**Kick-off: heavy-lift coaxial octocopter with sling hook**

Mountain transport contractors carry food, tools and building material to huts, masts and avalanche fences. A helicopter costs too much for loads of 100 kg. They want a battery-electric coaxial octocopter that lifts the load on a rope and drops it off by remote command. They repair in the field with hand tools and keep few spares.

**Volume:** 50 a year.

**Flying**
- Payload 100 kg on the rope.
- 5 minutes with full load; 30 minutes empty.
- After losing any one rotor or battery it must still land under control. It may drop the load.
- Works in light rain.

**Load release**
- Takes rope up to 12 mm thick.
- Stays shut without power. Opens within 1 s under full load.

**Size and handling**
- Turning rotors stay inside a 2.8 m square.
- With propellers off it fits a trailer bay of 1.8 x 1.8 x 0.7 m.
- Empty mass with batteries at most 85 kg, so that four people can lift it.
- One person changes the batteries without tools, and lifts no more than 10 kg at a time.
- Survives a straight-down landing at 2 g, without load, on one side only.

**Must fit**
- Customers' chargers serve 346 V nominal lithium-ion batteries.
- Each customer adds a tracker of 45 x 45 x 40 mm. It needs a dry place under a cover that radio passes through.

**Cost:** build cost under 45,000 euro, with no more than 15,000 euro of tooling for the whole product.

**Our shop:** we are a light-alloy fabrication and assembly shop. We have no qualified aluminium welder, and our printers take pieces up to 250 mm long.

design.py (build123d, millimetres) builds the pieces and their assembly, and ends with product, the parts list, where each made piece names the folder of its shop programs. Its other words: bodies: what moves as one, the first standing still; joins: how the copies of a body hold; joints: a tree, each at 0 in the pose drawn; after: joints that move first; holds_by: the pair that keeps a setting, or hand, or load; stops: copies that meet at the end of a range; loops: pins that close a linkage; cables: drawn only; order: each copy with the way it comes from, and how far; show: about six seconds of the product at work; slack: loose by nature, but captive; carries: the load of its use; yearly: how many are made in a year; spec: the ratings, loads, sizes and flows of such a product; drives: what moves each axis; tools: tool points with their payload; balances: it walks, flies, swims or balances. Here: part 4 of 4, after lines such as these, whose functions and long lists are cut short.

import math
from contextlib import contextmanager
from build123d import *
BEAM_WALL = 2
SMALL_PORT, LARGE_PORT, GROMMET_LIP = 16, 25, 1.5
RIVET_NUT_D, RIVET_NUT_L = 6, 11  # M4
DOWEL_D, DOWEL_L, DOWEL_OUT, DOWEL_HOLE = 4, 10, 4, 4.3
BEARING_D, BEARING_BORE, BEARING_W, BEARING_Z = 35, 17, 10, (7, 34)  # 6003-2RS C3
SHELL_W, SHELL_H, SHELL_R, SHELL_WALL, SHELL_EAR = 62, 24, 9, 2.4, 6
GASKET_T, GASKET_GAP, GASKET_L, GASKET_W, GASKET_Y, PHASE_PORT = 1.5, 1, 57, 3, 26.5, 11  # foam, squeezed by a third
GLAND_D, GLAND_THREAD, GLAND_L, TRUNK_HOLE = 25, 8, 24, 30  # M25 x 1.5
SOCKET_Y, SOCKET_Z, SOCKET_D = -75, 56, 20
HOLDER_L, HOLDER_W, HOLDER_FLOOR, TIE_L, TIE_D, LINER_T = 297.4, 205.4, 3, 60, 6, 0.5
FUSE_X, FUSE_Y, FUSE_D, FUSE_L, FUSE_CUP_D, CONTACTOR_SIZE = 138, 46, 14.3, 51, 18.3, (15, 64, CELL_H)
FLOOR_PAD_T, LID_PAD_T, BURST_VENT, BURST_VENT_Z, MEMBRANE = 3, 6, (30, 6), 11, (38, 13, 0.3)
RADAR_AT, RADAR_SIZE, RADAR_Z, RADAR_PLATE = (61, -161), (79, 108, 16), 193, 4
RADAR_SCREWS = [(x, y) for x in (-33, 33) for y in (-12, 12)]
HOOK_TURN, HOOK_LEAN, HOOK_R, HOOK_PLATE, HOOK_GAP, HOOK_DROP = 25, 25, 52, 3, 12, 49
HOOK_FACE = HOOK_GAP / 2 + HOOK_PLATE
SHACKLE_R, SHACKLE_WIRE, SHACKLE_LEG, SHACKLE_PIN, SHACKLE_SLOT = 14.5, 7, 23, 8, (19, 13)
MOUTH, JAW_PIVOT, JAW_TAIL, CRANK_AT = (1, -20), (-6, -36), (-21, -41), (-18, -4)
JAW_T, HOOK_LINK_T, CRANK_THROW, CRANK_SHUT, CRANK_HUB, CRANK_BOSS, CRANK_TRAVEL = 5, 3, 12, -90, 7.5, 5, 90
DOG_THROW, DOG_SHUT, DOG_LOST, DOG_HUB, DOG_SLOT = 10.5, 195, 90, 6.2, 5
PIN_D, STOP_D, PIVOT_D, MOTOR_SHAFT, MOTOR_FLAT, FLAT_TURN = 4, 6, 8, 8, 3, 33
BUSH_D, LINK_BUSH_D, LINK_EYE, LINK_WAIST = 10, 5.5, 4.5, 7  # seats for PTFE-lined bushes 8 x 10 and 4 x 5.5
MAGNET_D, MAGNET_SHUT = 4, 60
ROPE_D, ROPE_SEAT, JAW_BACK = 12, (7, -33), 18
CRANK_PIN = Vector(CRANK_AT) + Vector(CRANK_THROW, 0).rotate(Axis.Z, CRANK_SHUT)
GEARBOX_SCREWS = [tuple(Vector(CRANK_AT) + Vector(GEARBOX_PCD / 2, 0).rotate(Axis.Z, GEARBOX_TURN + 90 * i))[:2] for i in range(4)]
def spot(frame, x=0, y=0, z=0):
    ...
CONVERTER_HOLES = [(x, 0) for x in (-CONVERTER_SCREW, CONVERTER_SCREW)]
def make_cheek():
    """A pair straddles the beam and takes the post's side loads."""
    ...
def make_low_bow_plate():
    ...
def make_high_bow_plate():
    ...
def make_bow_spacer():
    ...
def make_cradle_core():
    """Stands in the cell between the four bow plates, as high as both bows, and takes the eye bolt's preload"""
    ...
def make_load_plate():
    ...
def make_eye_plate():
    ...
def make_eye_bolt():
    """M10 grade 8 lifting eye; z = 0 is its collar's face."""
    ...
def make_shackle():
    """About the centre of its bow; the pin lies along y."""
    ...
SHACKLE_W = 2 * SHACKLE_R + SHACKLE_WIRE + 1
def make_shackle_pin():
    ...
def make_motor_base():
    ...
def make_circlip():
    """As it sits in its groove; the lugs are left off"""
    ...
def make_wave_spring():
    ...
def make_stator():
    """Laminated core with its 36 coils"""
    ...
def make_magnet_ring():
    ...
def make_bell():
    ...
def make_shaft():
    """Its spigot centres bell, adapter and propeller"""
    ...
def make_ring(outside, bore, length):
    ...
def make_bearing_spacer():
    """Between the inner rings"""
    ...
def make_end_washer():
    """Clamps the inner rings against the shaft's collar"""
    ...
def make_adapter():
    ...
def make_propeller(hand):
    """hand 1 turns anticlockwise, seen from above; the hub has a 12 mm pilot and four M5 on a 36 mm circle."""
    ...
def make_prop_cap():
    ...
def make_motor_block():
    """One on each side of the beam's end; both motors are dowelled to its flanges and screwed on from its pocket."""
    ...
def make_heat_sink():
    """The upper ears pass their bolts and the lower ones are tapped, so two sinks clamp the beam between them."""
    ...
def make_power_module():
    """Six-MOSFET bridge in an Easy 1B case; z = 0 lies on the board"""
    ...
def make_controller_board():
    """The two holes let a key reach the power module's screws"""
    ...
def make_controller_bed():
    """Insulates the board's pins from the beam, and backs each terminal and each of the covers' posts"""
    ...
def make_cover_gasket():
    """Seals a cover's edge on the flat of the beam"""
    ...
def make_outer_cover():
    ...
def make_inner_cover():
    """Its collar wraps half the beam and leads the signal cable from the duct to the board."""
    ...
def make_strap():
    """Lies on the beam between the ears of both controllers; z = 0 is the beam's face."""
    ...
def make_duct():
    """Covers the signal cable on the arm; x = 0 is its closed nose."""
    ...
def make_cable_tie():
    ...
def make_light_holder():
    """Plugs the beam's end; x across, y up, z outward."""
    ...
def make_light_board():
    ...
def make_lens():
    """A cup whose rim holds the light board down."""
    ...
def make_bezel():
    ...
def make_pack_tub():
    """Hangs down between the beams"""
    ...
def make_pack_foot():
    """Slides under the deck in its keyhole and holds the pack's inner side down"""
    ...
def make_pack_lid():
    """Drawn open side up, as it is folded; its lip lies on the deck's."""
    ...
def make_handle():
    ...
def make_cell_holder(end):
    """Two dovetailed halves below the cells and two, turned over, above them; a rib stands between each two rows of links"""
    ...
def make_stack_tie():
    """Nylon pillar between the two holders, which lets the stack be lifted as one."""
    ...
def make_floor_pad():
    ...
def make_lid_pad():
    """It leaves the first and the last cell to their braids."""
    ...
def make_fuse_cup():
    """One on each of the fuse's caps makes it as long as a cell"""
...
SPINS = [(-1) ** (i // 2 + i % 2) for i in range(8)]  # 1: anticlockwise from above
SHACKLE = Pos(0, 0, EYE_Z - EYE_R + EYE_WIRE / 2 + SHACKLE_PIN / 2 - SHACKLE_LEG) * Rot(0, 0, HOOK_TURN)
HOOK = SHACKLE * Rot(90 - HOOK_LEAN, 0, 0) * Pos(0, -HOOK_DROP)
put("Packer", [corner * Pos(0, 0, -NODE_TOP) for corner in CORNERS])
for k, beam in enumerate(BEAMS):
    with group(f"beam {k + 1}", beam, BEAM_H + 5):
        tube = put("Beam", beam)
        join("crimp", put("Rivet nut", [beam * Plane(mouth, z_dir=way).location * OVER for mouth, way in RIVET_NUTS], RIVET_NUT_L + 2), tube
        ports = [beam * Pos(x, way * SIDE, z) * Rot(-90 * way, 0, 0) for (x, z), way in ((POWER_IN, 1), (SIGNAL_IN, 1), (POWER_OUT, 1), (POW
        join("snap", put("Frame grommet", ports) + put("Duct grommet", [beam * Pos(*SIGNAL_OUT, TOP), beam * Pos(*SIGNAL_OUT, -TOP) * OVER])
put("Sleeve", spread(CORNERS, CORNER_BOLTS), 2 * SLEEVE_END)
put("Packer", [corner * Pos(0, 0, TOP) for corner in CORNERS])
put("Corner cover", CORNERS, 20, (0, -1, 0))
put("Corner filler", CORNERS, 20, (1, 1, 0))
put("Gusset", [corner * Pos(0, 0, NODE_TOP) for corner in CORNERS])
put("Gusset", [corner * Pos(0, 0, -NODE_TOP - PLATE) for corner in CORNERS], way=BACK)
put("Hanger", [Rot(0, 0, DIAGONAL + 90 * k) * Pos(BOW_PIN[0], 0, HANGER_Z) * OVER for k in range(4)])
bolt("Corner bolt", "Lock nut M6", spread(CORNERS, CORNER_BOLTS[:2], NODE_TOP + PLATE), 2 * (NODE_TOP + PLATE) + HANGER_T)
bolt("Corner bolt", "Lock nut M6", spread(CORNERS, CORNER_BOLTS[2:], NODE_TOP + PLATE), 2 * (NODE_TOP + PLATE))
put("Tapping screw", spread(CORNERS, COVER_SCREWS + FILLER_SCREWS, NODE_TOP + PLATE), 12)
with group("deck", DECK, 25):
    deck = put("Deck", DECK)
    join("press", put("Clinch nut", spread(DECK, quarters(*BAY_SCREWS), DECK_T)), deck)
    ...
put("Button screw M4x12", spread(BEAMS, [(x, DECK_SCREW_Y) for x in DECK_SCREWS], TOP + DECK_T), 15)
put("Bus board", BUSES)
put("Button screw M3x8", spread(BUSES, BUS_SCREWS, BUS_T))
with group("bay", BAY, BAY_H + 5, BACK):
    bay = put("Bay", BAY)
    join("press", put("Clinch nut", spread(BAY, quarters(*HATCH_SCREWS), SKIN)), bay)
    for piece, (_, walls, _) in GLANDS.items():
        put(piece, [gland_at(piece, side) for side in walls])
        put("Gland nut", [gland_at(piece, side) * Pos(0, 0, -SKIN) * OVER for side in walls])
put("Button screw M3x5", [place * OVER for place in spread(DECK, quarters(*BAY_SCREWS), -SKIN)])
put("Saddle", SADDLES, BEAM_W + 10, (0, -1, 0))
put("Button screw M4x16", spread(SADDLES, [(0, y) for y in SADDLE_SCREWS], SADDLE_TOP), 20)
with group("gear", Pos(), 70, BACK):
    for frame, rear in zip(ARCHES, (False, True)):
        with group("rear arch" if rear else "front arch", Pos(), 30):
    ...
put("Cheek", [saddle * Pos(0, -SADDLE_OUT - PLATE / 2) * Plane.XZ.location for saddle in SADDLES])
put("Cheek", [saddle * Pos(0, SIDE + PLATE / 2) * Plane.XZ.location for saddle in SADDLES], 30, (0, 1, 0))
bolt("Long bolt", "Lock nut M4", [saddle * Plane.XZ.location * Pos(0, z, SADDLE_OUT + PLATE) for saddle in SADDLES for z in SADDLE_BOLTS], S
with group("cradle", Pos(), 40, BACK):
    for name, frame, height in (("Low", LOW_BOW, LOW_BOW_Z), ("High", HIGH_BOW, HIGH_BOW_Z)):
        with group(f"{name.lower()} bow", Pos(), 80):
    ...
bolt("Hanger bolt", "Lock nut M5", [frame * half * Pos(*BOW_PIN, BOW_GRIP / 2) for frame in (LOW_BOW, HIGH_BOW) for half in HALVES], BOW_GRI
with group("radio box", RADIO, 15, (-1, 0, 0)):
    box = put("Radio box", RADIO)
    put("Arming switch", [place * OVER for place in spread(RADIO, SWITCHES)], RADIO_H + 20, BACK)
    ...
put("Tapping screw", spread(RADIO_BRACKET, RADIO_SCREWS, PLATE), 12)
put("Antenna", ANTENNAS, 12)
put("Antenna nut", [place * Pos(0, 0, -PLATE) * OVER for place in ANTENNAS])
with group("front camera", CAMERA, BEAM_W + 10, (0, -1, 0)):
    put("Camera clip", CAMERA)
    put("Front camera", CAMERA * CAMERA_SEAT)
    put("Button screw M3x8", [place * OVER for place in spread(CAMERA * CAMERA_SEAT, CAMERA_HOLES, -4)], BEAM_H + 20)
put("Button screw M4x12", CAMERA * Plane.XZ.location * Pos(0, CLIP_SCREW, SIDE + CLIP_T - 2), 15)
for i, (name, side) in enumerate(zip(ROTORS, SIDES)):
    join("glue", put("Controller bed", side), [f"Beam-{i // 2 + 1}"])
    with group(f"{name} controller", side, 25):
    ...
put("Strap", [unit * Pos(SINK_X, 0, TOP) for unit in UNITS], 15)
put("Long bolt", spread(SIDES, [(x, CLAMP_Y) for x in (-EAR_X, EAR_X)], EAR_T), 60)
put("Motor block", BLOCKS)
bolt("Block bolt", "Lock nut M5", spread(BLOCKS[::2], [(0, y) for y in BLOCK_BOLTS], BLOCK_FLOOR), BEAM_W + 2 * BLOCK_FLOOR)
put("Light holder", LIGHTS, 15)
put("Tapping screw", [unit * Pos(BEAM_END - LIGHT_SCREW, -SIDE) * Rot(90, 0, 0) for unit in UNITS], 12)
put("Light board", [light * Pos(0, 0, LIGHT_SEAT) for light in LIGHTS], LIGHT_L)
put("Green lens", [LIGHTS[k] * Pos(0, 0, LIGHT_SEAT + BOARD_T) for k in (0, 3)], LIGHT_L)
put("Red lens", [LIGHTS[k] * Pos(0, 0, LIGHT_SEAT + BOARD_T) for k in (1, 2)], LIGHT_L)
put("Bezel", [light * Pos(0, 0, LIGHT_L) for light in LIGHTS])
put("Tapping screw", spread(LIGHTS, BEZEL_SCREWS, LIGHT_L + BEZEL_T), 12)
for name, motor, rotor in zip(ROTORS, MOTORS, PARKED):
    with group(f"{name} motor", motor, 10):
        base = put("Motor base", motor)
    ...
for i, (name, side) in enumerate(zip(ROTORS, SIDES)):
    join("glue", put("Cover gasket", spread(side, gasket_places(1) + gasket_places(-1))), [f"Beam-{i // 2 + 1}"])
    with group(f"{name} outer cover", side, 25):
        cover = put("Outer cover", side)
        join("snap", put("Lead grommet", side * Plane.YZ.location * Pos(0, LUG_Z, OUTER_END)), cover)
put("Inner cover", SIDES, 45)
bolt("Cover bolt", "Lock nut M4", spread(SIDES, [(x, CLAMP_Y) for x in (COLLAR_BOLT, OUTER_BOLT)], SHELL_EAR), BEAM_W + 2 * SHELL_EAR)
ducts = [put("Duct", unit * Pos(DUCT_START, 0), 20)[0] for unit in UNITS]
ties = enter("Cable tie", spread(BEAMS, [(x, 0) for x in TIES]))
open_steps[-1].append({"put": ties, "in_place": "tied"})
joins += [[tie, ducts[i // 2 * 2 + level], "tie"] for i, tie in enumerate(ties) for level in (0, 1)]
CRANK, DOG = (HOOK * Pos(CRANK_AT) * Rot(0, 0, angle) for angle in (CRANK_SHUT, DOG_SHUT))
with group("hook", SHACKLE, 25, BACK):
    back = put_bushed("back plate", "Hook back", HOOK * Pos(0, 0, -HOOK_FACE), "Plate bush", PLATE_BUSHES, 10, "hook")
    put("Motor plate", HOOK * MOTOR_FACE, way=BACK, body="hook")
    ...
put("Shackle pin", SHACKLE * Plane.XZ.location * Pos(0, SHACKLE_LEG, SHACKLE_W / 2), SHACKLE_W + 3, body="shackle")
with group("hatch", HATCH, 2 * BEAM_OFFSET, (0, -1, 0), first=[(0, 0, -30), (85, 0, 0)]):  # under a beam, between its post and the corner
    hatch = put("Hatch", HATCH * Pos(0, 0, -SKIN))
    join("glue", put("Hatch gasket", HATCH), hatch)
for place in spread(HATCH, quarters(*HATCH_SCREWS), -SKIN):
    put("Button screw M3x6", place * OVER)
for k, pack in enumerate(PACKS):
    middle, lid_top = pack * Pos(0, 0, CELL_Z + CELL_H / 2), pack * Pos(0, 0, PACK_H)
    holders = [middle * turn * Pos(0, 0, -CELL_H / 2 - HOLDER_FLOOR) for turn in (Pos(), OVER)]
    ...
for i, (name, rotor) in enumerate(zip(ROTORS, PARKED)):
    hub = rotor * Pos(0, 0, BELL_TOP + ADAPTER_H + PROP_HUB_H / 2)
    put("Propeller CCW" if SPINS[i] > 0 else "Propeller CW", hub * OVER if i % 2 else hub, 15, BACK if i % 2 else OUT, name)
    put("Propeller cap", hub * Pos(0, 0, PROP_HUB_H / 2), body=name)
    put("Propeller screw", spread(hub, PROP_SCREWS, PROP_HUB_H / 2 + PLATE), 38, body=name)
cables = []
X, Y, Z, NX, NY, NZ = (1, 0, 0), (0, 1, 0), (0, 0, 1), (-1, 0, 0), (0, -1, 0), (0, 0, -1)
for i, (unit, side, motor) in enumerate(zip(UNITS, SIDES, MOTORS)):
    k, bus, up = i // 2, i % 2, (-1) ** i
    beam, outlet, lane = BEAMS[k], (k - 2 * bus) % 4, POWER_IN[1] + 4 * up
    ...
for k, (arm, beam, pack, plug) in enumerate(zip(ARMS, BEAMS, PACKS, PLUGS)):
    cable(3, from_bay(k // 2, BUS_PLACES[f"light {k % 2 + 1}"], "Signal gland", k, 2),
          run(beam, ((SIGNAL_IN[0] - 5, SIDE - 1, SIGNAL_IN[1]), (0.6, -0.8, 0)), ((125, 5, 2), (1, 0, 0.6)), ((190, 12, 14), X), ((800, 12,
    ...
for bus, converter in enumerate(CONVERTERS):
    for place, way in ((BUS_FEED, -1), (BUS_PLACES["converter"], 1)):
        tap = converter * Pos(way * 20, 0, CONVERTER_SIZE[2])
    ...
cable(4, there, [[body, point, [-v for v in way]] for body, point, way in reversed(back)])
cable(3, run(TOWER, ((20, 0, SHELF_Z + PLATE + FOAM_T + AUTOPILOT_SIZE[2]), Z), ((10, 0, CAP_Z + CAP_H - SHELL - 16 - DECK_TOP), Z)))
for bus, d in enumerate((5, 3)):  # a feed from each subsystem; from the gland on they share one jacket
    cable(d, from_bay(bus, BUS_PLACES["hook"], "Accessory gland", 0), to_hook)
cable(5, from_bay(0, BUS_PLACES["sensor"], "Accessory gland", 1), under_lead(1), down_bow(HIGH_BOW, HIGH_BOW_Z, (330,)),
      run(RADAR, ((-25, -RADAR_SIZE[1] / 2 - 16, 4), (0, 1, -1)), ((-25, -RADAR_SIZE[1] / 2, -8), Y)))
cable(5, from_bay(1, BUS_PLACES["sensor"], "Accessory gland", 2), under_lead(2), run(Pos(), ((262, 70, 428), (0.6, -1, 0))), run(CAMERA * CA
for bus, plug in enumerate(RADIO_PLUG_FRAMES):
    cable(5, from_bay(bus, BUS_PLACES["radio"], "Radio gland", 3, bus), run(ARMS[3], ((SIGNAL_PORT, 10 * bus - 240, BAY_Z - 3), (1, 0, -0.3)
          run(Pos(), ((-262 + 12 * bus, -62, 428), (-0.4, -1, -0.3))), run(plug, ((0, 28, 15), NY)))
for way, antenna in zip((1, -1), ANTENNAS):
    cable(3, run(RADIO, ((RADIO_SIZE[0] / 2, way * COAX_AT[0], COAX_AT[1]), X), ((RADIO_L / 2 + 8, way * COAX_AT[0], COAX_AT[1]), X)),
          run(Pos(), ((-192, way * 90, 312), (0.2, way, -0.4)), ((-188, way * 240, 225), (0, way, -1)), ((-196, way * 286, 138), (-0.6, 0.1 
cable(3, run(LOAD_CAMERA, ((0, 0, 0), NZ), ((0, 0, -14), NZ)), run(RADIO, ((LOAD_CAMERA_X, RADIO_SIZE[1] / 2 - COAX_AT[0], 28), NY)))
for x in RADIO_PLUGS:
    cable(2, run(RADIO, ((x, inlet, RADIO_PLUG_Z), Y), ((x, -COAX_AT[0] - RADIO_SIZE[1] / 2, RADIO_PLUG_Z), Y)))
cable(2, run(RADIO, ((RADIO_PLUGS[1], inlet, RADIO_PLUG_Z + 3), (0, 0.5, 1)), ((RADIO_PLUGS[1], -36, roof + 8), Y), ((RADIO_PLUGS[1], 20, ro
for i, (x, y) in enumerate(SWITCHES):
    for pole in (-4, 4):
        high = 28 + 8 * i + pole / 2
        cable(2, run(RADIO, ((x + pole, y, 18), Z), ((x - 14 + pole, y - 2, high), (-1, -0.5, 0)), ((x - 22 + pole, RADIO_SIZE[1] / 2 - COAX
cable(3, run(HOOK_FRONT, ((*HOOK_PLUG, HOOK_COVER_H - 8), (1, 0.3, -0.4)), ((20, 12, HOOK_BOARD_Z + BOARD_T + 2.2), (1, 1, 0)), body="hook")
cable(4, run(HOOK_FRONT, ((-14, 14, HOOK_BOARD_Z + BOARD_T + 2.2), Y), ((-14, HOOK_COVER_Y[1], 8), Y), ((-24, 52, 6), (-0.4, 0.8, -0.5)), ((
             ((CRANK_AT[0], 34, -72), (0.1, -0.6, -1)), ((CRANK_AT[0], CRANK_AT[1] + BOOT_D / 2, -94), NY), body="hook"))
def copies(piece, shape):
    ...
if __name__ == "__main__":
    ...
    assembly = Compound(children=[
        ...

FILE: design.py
        *copies("Cheek", make_cheek()),  # Cheek
        *copies("Low bow plate", make_low_bow_plate()),  # Low bow plate
        *copies("Bow spacer", make_bow_spacer()),  # Bow spacer
        *copies("High bow plate", make_high_bow_plate()),  # High bow plate
        *copies("Radar", make_unit(*RADAR_SIZE, RADAR_SCREWS)),  # Radar
        *copies("Radar mount", make_radar_mount()),  # Radar mount
        *copies("Button screw M3x8", make_button_screw(3, 8)),  # Button screw M3x8
        *copies("Eye plate", make_eye_plate()),  # Eye plate
        *copies("Cradle core", make_cradle_core()),  # Cradle core
        *copies("Load plate", make_load_plate()),  # Load plate
        *copies("Eye bolt", make_eye_bolt()),  # Eye bolt
        *copies("Lock nut M10", make_lock_nut(10)),  # Lock nut M10
        *copies("Hanger bolt", make_cap_screw(5, 40)),  # Hanger bolt
        *copies("Lock nut M5", make_lock_nut(5)),  # Lock nut M5
        *copies("Radio box", make_radio_box()),  # Radio box
        *copies("Arming switch", make_arming_switch()),  # Arming switch
        *copies("Switch nut", make_nut(6, 8, 1.6)),  # Switch nut
        *copies("Load camera", make_load_camera()),  # Load camera
        *copies("Control radio", make_unit(*RADIO_SIZE)),  # Control radio
        *copies("Termination unit", make_unit(*RADIO_SIZE)),  # Termination unit
        *copies("Angle plug", make_angle_plug()),  # Angle plug
        *copies("Panel nut M12", make_nut(12, 14, 3)),  # Panel nut M12
        *copies("Radio hood", make_radio_hood()),  # Radio hood
        *copies("Antenna", make_antenna()),  # Antenna
        *copies("Antenna nut", make_nut(6.35, 8, 2.5)),  # Antenna nut
        *copies("Camera clip", make_camera_clip()),  # Camera clip
        *copies("Front camera", make_front_camera()),  # Front camera
        *copies("Controller bed", make_controller_bed()),  # Controller bed
        *copies("Heat sink", make_heat_sink()),  # Heat sink
        *copies("Inner cover", make_inner_cover()),  # Inner cover
        *copies("Outer cover", make_outer_cover()),  # Outer cover
        *copies("Cover gasket", make_cover_gasket()),  # Cover gasket
        *copies("Lead grommet", make_grommet(PHASE_PORT, SHELL_WALL)),  # Lead grommet
        *copies("Controller board", make_controller_board()),  # Controller board
        *copies("Power module", make_power_module()),  # Power module
        *copies("Button screw M4x8", make_button_screw(4, 8)),  # Button screw M4x8
        *copies("Strap", make_strap()),  # Strap
        *copies("Cover bolt", make_cap_screw(4, 60)),  # Cover bolt
        *copies("Duct", make_duct()),  # Duct
        *copies("Cable tie", make_cable_tie()),  # Cable tie
        *copies("Motor block", make_motor_block()),  # Motor block
        *copies("Block bolt", make_cap_screw(5, 55)),  # Block bolt
        *copies("Light holder", make_light_holder()),  # Light holder
        *copies("Light board", make_light_board()),  # Light board
        *copies("Green lens", make_lens()),  # Green lens
        *copies("Red lens", make_lens()),  # Red lens
        *copies("Bezel", make_bezel()),  # Bezel
        *copies("Motor base", make_motor_base()),  # Motor base
        *copies("Bearing outer ring", make_ring(BEARING_D, 23.3, BEARING_W)),  # Bearing outer ring
        *copies("Bearing inner ring", make_ring(22.8, BEARING_BORE, BEARING_W)),  # Bearing inner ring
        *copies("Base dowel", make_dowel(DOWEL_D, DOWEL_L)),  # Base dowel
        *copies("Circlip", make_circlip()),  # Circlip
        *copies("Wave spring", make_wave_spring()),  # Wave spring
        *copies("Bearing spacer", make_bearing_spacer()),  # Bearing spacer
        *copies("Stator", make_stator()),  # Stator
        *copies("Shaft", make_shaft()),  # Shaft
        *copies("End washer", make_end_washer()),  # End washer
        *copies("Button screw M5x12", make_button_screw(5, 12)),  # Button screw M5x12
        *copies("Base screw", make_cap_screw(5, 20)),  # Base screw
        *copies("Bell", make_bell()),  # Bell
        *copies("Magnet ring", make_magnet_ring()),  # Magnet ring
        *copies("Adapter", make_adapter()),  # Adapter
        *copies("Hub screw", make_cap_screw(4, 20)),  # Hub screw
        *copies("Hook back", make_hook_back()),  # Hook back
        *copies("Motor plate", make_motor_plate()),  # Motor plate
        *copies("Gear motor", make_gear_motor()),  # Gear motor
        *copies("Gear motor shaft", make_motor_shaft()),  # Gear motor shaft
        *copies("Gear motor boot", make_motor_boot()),  # Gear motor boot
        *copies("Flat screw", make_flat_screw(10)),  # Flat screw
        *copies("Stop pin", make_dowel(STOP_D, 2 * HOOK_FACE)),  # Stop pin
        *copies("Plate bush", make_bush(BUSH_D, PIVOT_D, HOOK_PLATE)),  # Plate bush
        *copies("Crank bush", make_bush(BUSH_D, MOTOR_SHAFT, JAW_T)),  # Crank bush
        *copies("Link bush", make_bush(LINK_BUSH_D, PIN_D, HOOK_LINK_T)),  # Link bush
        *copies("Latch magnet", make_dowel(MAGNET_D, JAW_T)),  # Latch magnet
        *copies("Hook frame", make_hook_frame()),  # Hook frame
        *copies("Dog", make_dog()),  # Dog
        *copies("Link pin", make_dowel(PIN_D, 2 * JAW_T)),  # Link pin
        *copies("Hook link", make_hook_link()),  # Hook link
        *copies("Jaw", make_jaw()),  # Jaw
        *copies("Jaw pivot", make_jaw_pivot()),  # Jaw pivot
        *copies("Crank", make_crank()),  # Crank
        *copies("Hook front", make_hook_front()),  # Hook front
        *copies("Hook screw", make_button_screw(3, 18)),  # Hook screw
        *copies("Hook cover", make_hook_cover()),  # Hook cover
        *copies("Hook board", make_hook_board()),  # Hook board
        *copies("Hook cover screw", make_button_screw(3, 35)),  # Hook cover screw
        *copies("Shackle", make_shackle()),  # Shackle
        *copies("Shackle pin", make_shackle_pin()),  # Shackle pin
        *copies("Pack tub", make_pack_tub()),  # Pack tub
        *copies("Clinch stud", make_clinch_stud()),  # Clinch stud
        *copies("Pack foot", make_pack_foot()),  # Pack foot
        *copies("Liner", make_liner()),  # Liner
        *copies("Vent membrane", make_pad(*MEMBRANE)),  # Vent membrane
        *copies("Cell holder", make_cell_holder(-1)),  # Cell holder
        *copies("End holder", make_cell_holder(1)),  # End holder
        *copies("Stack tie", make_stack_tie()),  # Stack tie
        *copies("Nylon screw", make_flat_screw(14)),  # Nylon screw
        *copies("Pack contactor", make_unit(*CONTACTOR_SIZE)),  # Pack contactor
        *copies("Cell", make_cell()),  # Cell
        *copies("Fuse cup", make_fuse_cup()),  # Fuse cup
        *copies("Pack fuse", make_fuse()),  # Pack fuse
        *copies("Cell monitor", make_monitor()),  # Cell monitor
        *copies("Cell link", make_cell_link()),  # Cell link
        *copies("Pack lid", make_pack_lid()),  # Pack lid
        *copies("Handle", make_handle()),  # Handle
        *copies("Insert", make_insert()),  # Insert
        *copies("Button screw M4x6", make_button_screw(4, 6)),  # Button screw M4x6
        *copies("Floor pad", make_floor_pad()),  # Floor pad
        *copies("Lid pad", make_lid_pad()),  # Lid pad
        *copies("Pack socket", make_pack_socket()),  # Pack socket

        *copies("Panel nut M20", make_nut(SOCKET_D, 24, 5)),  # Panel nut M20
        *copies("Thumb screw", make_thumb_screw()),  # Thumb screw
        *copies("Pack plug", make_pack_plug()),  # Pack plug
        *copies("Propeller CCW", make_propeller(1)),  # Propeller CCW
        *copies("Propeller cap", make_prop_cap()),  # Propeller cap
        *copies("Propeller screw", make_button_screw(5, 35)),  # Propeller screw
        *copies("Propeller CW", make_propeller(-1)),  # Propeller CW
    ])


def made(piece, material, finish):
    return {"folder": piece.lower().replace(" ", "_"), "material": material, "finish": finish}


def thread(d, pitch, start, end, places=((0, 0),), male=False):
    return [{"male": male, "d": d, "pitch": pitch, "from": [*p, start], "to": [*p, end]} for p in places]


HARD_ALLOY, TUBE_ALLOY, SHEET_ALLOY, BAR_ALLOY = "aluminium 7075-T6", "aluminium 6063-T6", "aluminium 5052-H32", "aluminium 6061-T6"
BLACK, BRIGHT, WHITE = "#1c1c1f anodised aluminium", "aluminium", "#f2f2f4 plastic"
MADE = {
    (TUBE_ALLOY, BLACK): ["Beam", "Side post", "End post", "Skid"],
    (HARD_ALLOY, "#55565a anodised aluminium"): ["Gusset"],
    (HARD_ALLOY, BLACK): ["Arch plate", "Leg web", "Cheek", "Low bow plate", "High bow plate", "Load plate", "Eye plate", "Motor block", "Propeller cap"],
    (HARD_ALLOY, BRIGHT): ["Packer", "Hanger", "Shelf", "Radio bracket", "Adapter", "Hook front", "Hook back", "Hook frame", "Motor plate"],
    (BAR_ALLOY, BLACK): ["Motor base", "Bell"],
    (BAR_ALLOY, BRIGHT): ["Sleeve", "Cradle core", "Pack foot"],
    (BAR_ALLOY, "#1556c8 anodised aluminium"): ["Heat sink"],
    (SHEET_ALLOY, BRIGHT): ["Deck", "Bay", "Hatch", "Pack tub", "Pack lid"],
    ("stainless steel 303", "stainless steel"): ["Shaft", "Bearing spacer"],
    ("stainless steel 304", "stainless steel"): ["Jaw", "Crank", "Dog", "Hook link", "End washer"],
    ("copper", "nickel"): ["Cell link"],
    ("PETG", WHITE): ["Corner cover", "Corner filler", "Lead guide", "Tower", "Arch spacer", "Foot", "Post block", "Saddle", "Bow spacer",
                      "Duct", "Light holder", "Bezel", "Handle", "Camera clip", "Radar mount", "Radio box", "Radio hood", "Hook cover"],
    ("ASA", WHITE): ["Inner cover", "Outer cover", "Strap", "Controller bed"],
    ("PETG", "black plastic"): ["Skid cap"],
    ("ABS V0", "black plastic"): ["Cell holder", "End holder", "Fuse cup"],
    ("PETG", "#0b3cae plastic"): ["Top cap"],
    ("PC V0", "black plastic"): ["Liner"],
    ("foam", "black foam"): ["Autopilot foam", "Cover gasket", "Hatch gasket"],
    ("silicone", "grey rubber"): ["Floor pad", "Lid pad"],
    ("rubber EPDM", "black rubber"): ["Pack pad"],
    ("FR4", "green plastic"): ["Bus board", "Controller board", "Light board", "Hook board"],
}
STANDARD = {
    "Corner bolt": "ISO4762 M6x90", "Hanger bolt": "ISO4762 M5x40", "Block bolt": "ISO4762 M5x55", "Base screw": "ISO4762 M5x20",
    "Hub screw": "ISO4762 M4x20", "Long bolt": "ISO4762 M4x55", "Cover bolt": "ISO4762 M4x60", "Propeller screw": "ISO7380 M5x35",
    "Hook screw": "ISO7380 M3x18", "Hook cover screw": "ISO7380 M3x35", "Button screw M3x5": "ISO7380 M3x5", "Button screw M3x6": "ISO7380 M3x6",
    "Button screw M3x8": "ISO7380 M3x8", "Button screw M4x6": "ISO7380 M4x6", "Button screw M4x8": "ISO7380 M4x8", "Button screw M4x12": "ISO7380 M4x12",
    "Button screw M4x16": "ISO7380 M4x16", "Button screw M4x40": "ISO7380 M4x40", "Button screw M5x12": "ISO7380 M5x12", "Flat screw": "ISO10642 M3x10",
    "Tapping screw": "TAPPING 2.9x9.5", "Lock nut M4": "ISO10511 M4", "Lock nut M5": "ISO7040 M5", "Lock nut M6": "ISO7040 M6",
    "Lock nut M10": "ISO7040 M10", "Clinch stud": "STUD M4x8", "Clinch nut": "CLINCH M3", "Standoff": "STANDOFF M3x12",
    "Insert": "INSERT M4x6", "Base dowel": "ISO2338 4x10", "Latch magnet": "MAGNET 4x5", "Link pin": "ISO2338 4x10", "Bearing outer ring": "BEARING 6003",
    "Bearing inner ring": "BEARING 6003",
}
FRAMELESS_MOTOR = "frameless outrunner motor 149 x 23, 36 slots, 42 poles, 400 V 4.5 kW, 13 rpm/V"
GEAR_MOTOR = "planetary gear motor 36 mm, 24 V 25 W, 189:1, 3 N m, 8 mm D shaft, with encoder"
SHACKLE_UNIT = "wide-jaw D shackle, 7 mm bow, 8 mm screw pin, 21 mm between the eyes, 400 kg"
BOUGHT = {
    "Stator": {"bought": FRAMELESS_MOTOR, "material": "copper", "finish": "copper", "grams": 850},
    "Magnet ring": {"bought": FRAMELESS_MOTOR, "material": "steel", "finish": "#2a2a2d paint", "grams": 520},
    "Circlip": {"bought": "internal circlip DIN 472 35 x 1.5", "material": "stainless spring steel 301", "finish": "stainless steel", "flexible": True},
    "Wave spring": {"bought": "wave spring for a 35 mm bearing, 3.2 free, 80 N at 2", "material": "stainless spring steel 301", "finish": "stainless steel", "grams": 1},
    "Propeller CCW": {"bought": "carbon propeller 42 x 14, anticlockwise", "material": "carbon fibre", "finish": "#2c2c2e plastic", "grams": 330},
    "Propeller CW": {"bought": "carbon propeller 42 x 14, clockwise", "material": "carbon fibre", "finish": "#2c2c2e plastic", "grams": 330},
    "Power module": {"bought": "silicon carbide MOSFET six-pack module 750 V 50 A, 20 milliohm, Easy 1B", "finish": "black plastic", "grams": 24},
    "Cell": {"bought": "Li-ion cell 21700, 3.6 V 5.0 Ah, 45 A and 60 A for 10 s, with insulating ring", "material": "steel DC01", "finish": "#8d9096 plastic", "grams": 70},
    "Cell monitor": {"bought": "battery protection and monitor board 96S with thermistors, insulation monitor and contactor output", "finish": "green plastic", "grams": 95},
    "Pack contactor": {"bought": "two-way solid-state DC contactor with pre-charge, 600 V 80 A", "finish": "black plastic", "grams": 95},
    "Pack fuse": {"bought": "fuse 14 x 51, 700 V DC 63 A", "finish": "white plastic", "grams": 22},
    "Stack tie": {"bought": "nylon pillar M3 x 60, tapped at both ends", "material": "PA6", "finish": "white plastic",
                  "threads": thread(3, 0.5, TIE_L / 2, TIE_L / 2 - 8) + thread(3, 0.5, -TIE_L / 2, 8 - TIE_L / 2)},
    "Nylon screw": {"bought": "nylon countersunk screw M3 x 14", "material": "PA6", "finish": "white plastic", "threads": thread(3, 0.5, -2, -14, male=True)},
    "Vent membrane": {"bought": "self-adhesive polyester vent patch 38 x 13, which breathes, and bursts at 0.1 bar", "material": "PET", "finish": "white plastic"},
    "Pack socket": {"bought": "keyed touch-proof power socket 600 V 60 A with signal pins, screw terminals and coupling ring", "finish": "#2f6fd0 plastic", "grams": 40,
                    "threads": thread(SOCKET_D, 1.5, 0, -SOCKET_THREAD, male=True) + thread(PLUG_D, 1.5, SOCKET_H, 8)},
    "Pack plug": {"bought": "keyed touch-proof power plug 600 V 60 A, right-angled", "finish": "black plastic", "grams": 45, "threads": thread(PLUG_D, 1.5, 0, 9 - SOCKET_H, male=True)},
    "Panel nut M20": {"bought": "panel lock nut M20 x 1.5", "finish": "black plastic", "grams": 3, "threads": thread(SOCKET_D, 1.5, 0, 5)},
    **{piece: {"bought": f"cable gland M25 x 1.5, IP66, with a slit insert for {' + '.join(str(d) for _, _, d in ways)} mm", "material": "PA6", "finish": "black plastic",
               "grams": 14, "threads": thread(GLAND_D, 1.5, 0, -GLAND_THREAD, male=True)} for piece, (_, _, ways) in GLANDS.items()},
    "Gland nut": {"bought": "gland lock nut M25 x 1.5", "material": "PA6", "finish": "black plastic", "threads": thread(GLAND_D, 1.5, 0, 4)},
    "Converter": {"bought": "isolated DC-DC converter 200-420 V to 24 V, 150 W", "finish": BRIGHT, "grams": 95, "threads": thread(3, 0.5, 0, 5, CONVERTER_HOLES)},
    "Autopilot": {"bought": "autopilot with inertial sensors, barometer and ADS-B receiver, 24 V 5 W", "finish": "#3a3a3e plastic", "grams": 110},
    "Satellite receiver": {"bought": "GNSS receiver with compass, 5 V 1 W", "finish": "black plastic", "grams": 50},
    "Control radio": {"bought": "control radio 868 MHz, 24 V 5 W", "finish": BRIGHT, "grams": 70},
    "Termination unit": {"bought": "flight termination receiver, two separate channels with a back-up cell each, with video radio 2.4 GHz, 24 V 8 W", "finish": BRIGHT, "grams": 90},
    "Arming switch": {"bought": "sealed toggle switch with locking lever, 24 V 5 A", "finish": "nickel", "grams": 6, "threads": thread(6, 0.75, -3, 5, male=True)},
    "Switch nut": {"bought": "panel nut M6 x 0.75", "material": "brass", "finish": "nickel", "threads": thread(6, 0.75, 0, 1.6)},
    "Antenna": {"bought": "whip antenna on SMA bulkhead", "finish": "black rubber", "grams": 24, "threads": thread(6.35, 0.7, 0, -9, male=True)},
    "Antenna nut": {"bought": "SMA bulkhead nut", "material": "brass", "finish": "brass", "threads": thread(6.35, 0.7, 0, 2.5)},
    "Angle plug": {"bought": "M12 panel socket with right-angled plug, 8 poles", "finish": "black plastic", "grams": 18, "threads": thread(12, 1, 0, -8, male=True)},
    "Panel nut M12": {"bought": "panel lock nut M12 x 1", "material": "brass", "finish": "nickel", "threads": thread(12, 1, 0, 3)},
    "Front camera": {"bought": "sealed video camera, 24 V 3 W", "finish": "black plastic", "grams": 80, "threads": thread(3, 0.5, 0, 6, CAMERA_HOLES)},
    "Load camera": {"bought": "sealed wide-angle video camera, 24 V 3 W", "finish": "black plastic", "grams": 60, "threads": thread(3, 0.5, 0, 6, CAMERA_HOLES)},
    "Radar": {"bought": "radar altimeter 24 GHz, 24 V 2 W", "finish": "black plastic", "grams": 110, "threads": thread(3, 0.5, 0, 5, RADAR_SCREWS)},
    "Eye bolt": {"bought": "lifting eye bolt M10 x 90, grade 8", "material": "steel", "finish": "#c01820 paint", "grams": 150, "threads": thread(10, 1.5, 60, 90, male=True)},
    "Shackle": {"bought": SHACKLE_UNIT, "material": "steel", "finish": "zinc steel", "grams": 42},
    "Shackle pin": {"bought": "shackle pin M8 x 37", "material": "steel", "finish": "zinc steel", "grams": 20, "threads": thread(8, 1.25, 9 - SHACKLE_W, -SHACKLE_W, male=True)},
    "Jaw pivot": {"bought": "centre-grooved pin ISO 8742 8 x 18", "material": "stainless steel 303", "finish": "stainless steel"},
    "Stop pin": {"bought": "hardened dowel pin ISO 8734 6 x 18", "material": "hardened shaft steel", "finish": "steel"},
    **{piece: {"bought": f"PTFE-lined plain bush {size}", "material": "phosphor bronze", "finish": "bronze"}
       for piece, size in (("Plate bush", "8 x 10 x 3"), ("Crank bush", "8 x 10 x 5"), ("Link bush", "4 x 5.5 x 3"))},
    "Gear motor": {"bought": GEAR_MOTOR, "finish": "zinc steel", "grams": 390, "threads": thread(3, 0.5, 0, -7, GEARBOX_SCREWS)},
    "Gear motor shaft": {"bought": GEAR_MOTOR, "material": "steel", "finish": "steel"},
    "Gear motor boot": {"bought": GEAR_MOTOR, "finish": "black rubber", "grams": 25},
    "Thumb screw": {"bought": "knurled thumb screw M4 x 12 with nylon locking patch", "material": "stainless steel 303", "finish": "stainless steel", "grams": 4, "threads": thread(4, 0.7, 0, -12, male=True)},
    "Rivet nut": {"bought": "flush blind rivet nut M4", "material": "stainless steel 304", "finish": "stainless steel", "threads": thread(4, 0.7, -3, -RIVET_NUT_L)},
    **{piece: {"bought": f"cable grommet for a {hole} mm hole in {panel} mm", "material": "rubber EPDM", "finish": "black rubber"}
       for piece, hole, panel in (("Lead grommet", PHASE_PORT, SHELL_WALL), ("Duct grommet", SMALL_PORT, BEAM_WALL), ("Frame grommet", LARGE_PORT, BEAM_WALL))},
    "Cable tie": {"bought": "cable tie 4 x 300", "material": "PA6", "finish": "black plastic", "grams": 2, "flexible": True},
}
BOUGHT["Shackle"]["threads"] = [{"male": False, "d": 8, "pitch": 1.25, "from": [0, SHACKLE_W / 2 - 8, SHACKLE_LEG], "to": [0, SHACKLE_W / 2, SHACKLE_LEG]}]
PAYLOAD_KG, ROPE = 100, spot(HOOK, *ROPE_SEAT)
HOOK_AXIS = aim(HOOK, BACK)


def spun(turns):
    return {name: 360 * turns for name in ROTORS}


product = {
    "name": "Heavy-lift coaxial octocopter with sling hook",
    "yearly": 50,
    "pieces": {**{piece: made(piece, *kind) for kind, pieces in MADE.items() for piece in pieces},
               "Green lens": made("Lens", "resin", "#10c090 plastic"), "Red lens": made("Lens", "resin", "#e83048 plastic"),
               **{piece: {"bought": name, "finish": "stainless steel"} for piece, name in STANDARD.items()}, **BOUGHT},
    "bodies": bodies,
    # "glue" is epoxy at stators, magnet rings and skid caps, and adhesive tape elsewhere. Screws in tapped metal and the shackle's pin have
    # thread locker, boards varnish, the controllers' terminals silicone, and the seams of packs, bay and boxes sealant; none is listed
    "joins": joins,
    "joints": [
        *[{"name": name, "type": "hinge", "on": "frame", "moves": name, "at": motor.position, "axis": [0, 0, spin]} for name, motor, spin in zip(ROTORS, MOTORS, SPINS)],
        # Eye, shackle and hook hang in each other like linked rings
        {"name": "shackle swing", "type": "hinge", "on": "frame", "moves": "shackle", "at": spot(SHACKLE, z=SHACKLE_LEG), "axis": aim(SHACKLE, Y), "slack": True},
        {"name": "hook swing", "type": "hinge", "on": "shackle", "moves": "hook", "at": SHACKLE.position, "axis": aim(SHACKLE, X), "slack": True},
        {"name": "hook release", "type": "hinge", "on": "hook", "moves": "dog", "at": DOG.position, "axis": HOOK_AXIS, "range": [0, DOG_LOST + CRANK_TRAVEL]},
        {"name": "crank", "type": "hinge", "on": "hook", "moves": "crank", "at": CRANK.position, "axis": HOOK_AXIS, "range": [0, CRANK_TRAVEL],
         "after": {"hook release": DOG_LOST}, "holds_by": "load"},
        {"name": "toggle", "type": "hinge", "on": "crank", "moves": "toggle", "at": spot(HOOK, *CRANK_PIN), "axis": HOOK_AXIS},
        {"name": "jaw", "type": "hinge", "on": "hook", "moves": "jaw", "at": spot(HOOK, *JAW_PIVOT), "axis": HOOK_AXIS},
    ],
    "loops": [{"between": ["toggle", "jaw"], "at": spot(HOOK, *JAW_TAIL), "axis": HOOK_AXIS}],
    "stops": [{"joint": "crank", "at": 0, "between": ["Crank-1", "Stop pin-1"]}, {"joint": "crank", "at": CRANK_TRAVEL, "between": ["Jaw-1", "Stop pin-1"]}],
    "drives": [*[{"joint": name, "by": [f"Stator-{i + 1}", f"Magnet ring-{i + 1}"], "rated": 15, "peak": 28, "speed": 21000} for i, name in enumerate(ROTORS)],
               # 100 kg puts 960 N in the toggle; with a friction of 0.12 in the bushes it trips at 2.3 N m. The peak is at the driver's 1.9 A limit
               {"joint": "hook release", "by": ["Gear motor-1", "Gear motor shaft-1"], "rated": 3, "peak": 5.9, "speed": 240}],
    "tools": [{"on": "Jaw-1", "at": ROPE, "payload_kg": PAYLOAD_KG}],
    "balances": True,
    "carries": [{"on": ["Jaw-1"], "newtons": 981}],  # the toggle lies 7 degrees past centre on its stop pin, so the gear motor holds none of it
    "cables": cables,
    "order": open_steps[0],
    "show": [{"move": spun(1), "seconds": 1.5},
             {"move": {**spun(3), "hook release": DOG_LOST}, "seconds": 1, "steady": True, "light": True},
             {"move": {**spun(5), "hook release": DOG_LOST + CRANK_TRAVEL, "crank": CRANK_TRAVEL}, "seconds": 1, "steady": True},
             {"move": {**spun(7), "hook release": CRANK_TRAVEL}, "seconds": 1, "steady": True},
             {"move": {**spun(8), "hook release": 0, "crank": 0}, "seconds": 1.5}],
    "spec": {"grams": 74000, "size": [2520, 1600, 615], "volts": 346, "run_hours": 0.5},
}
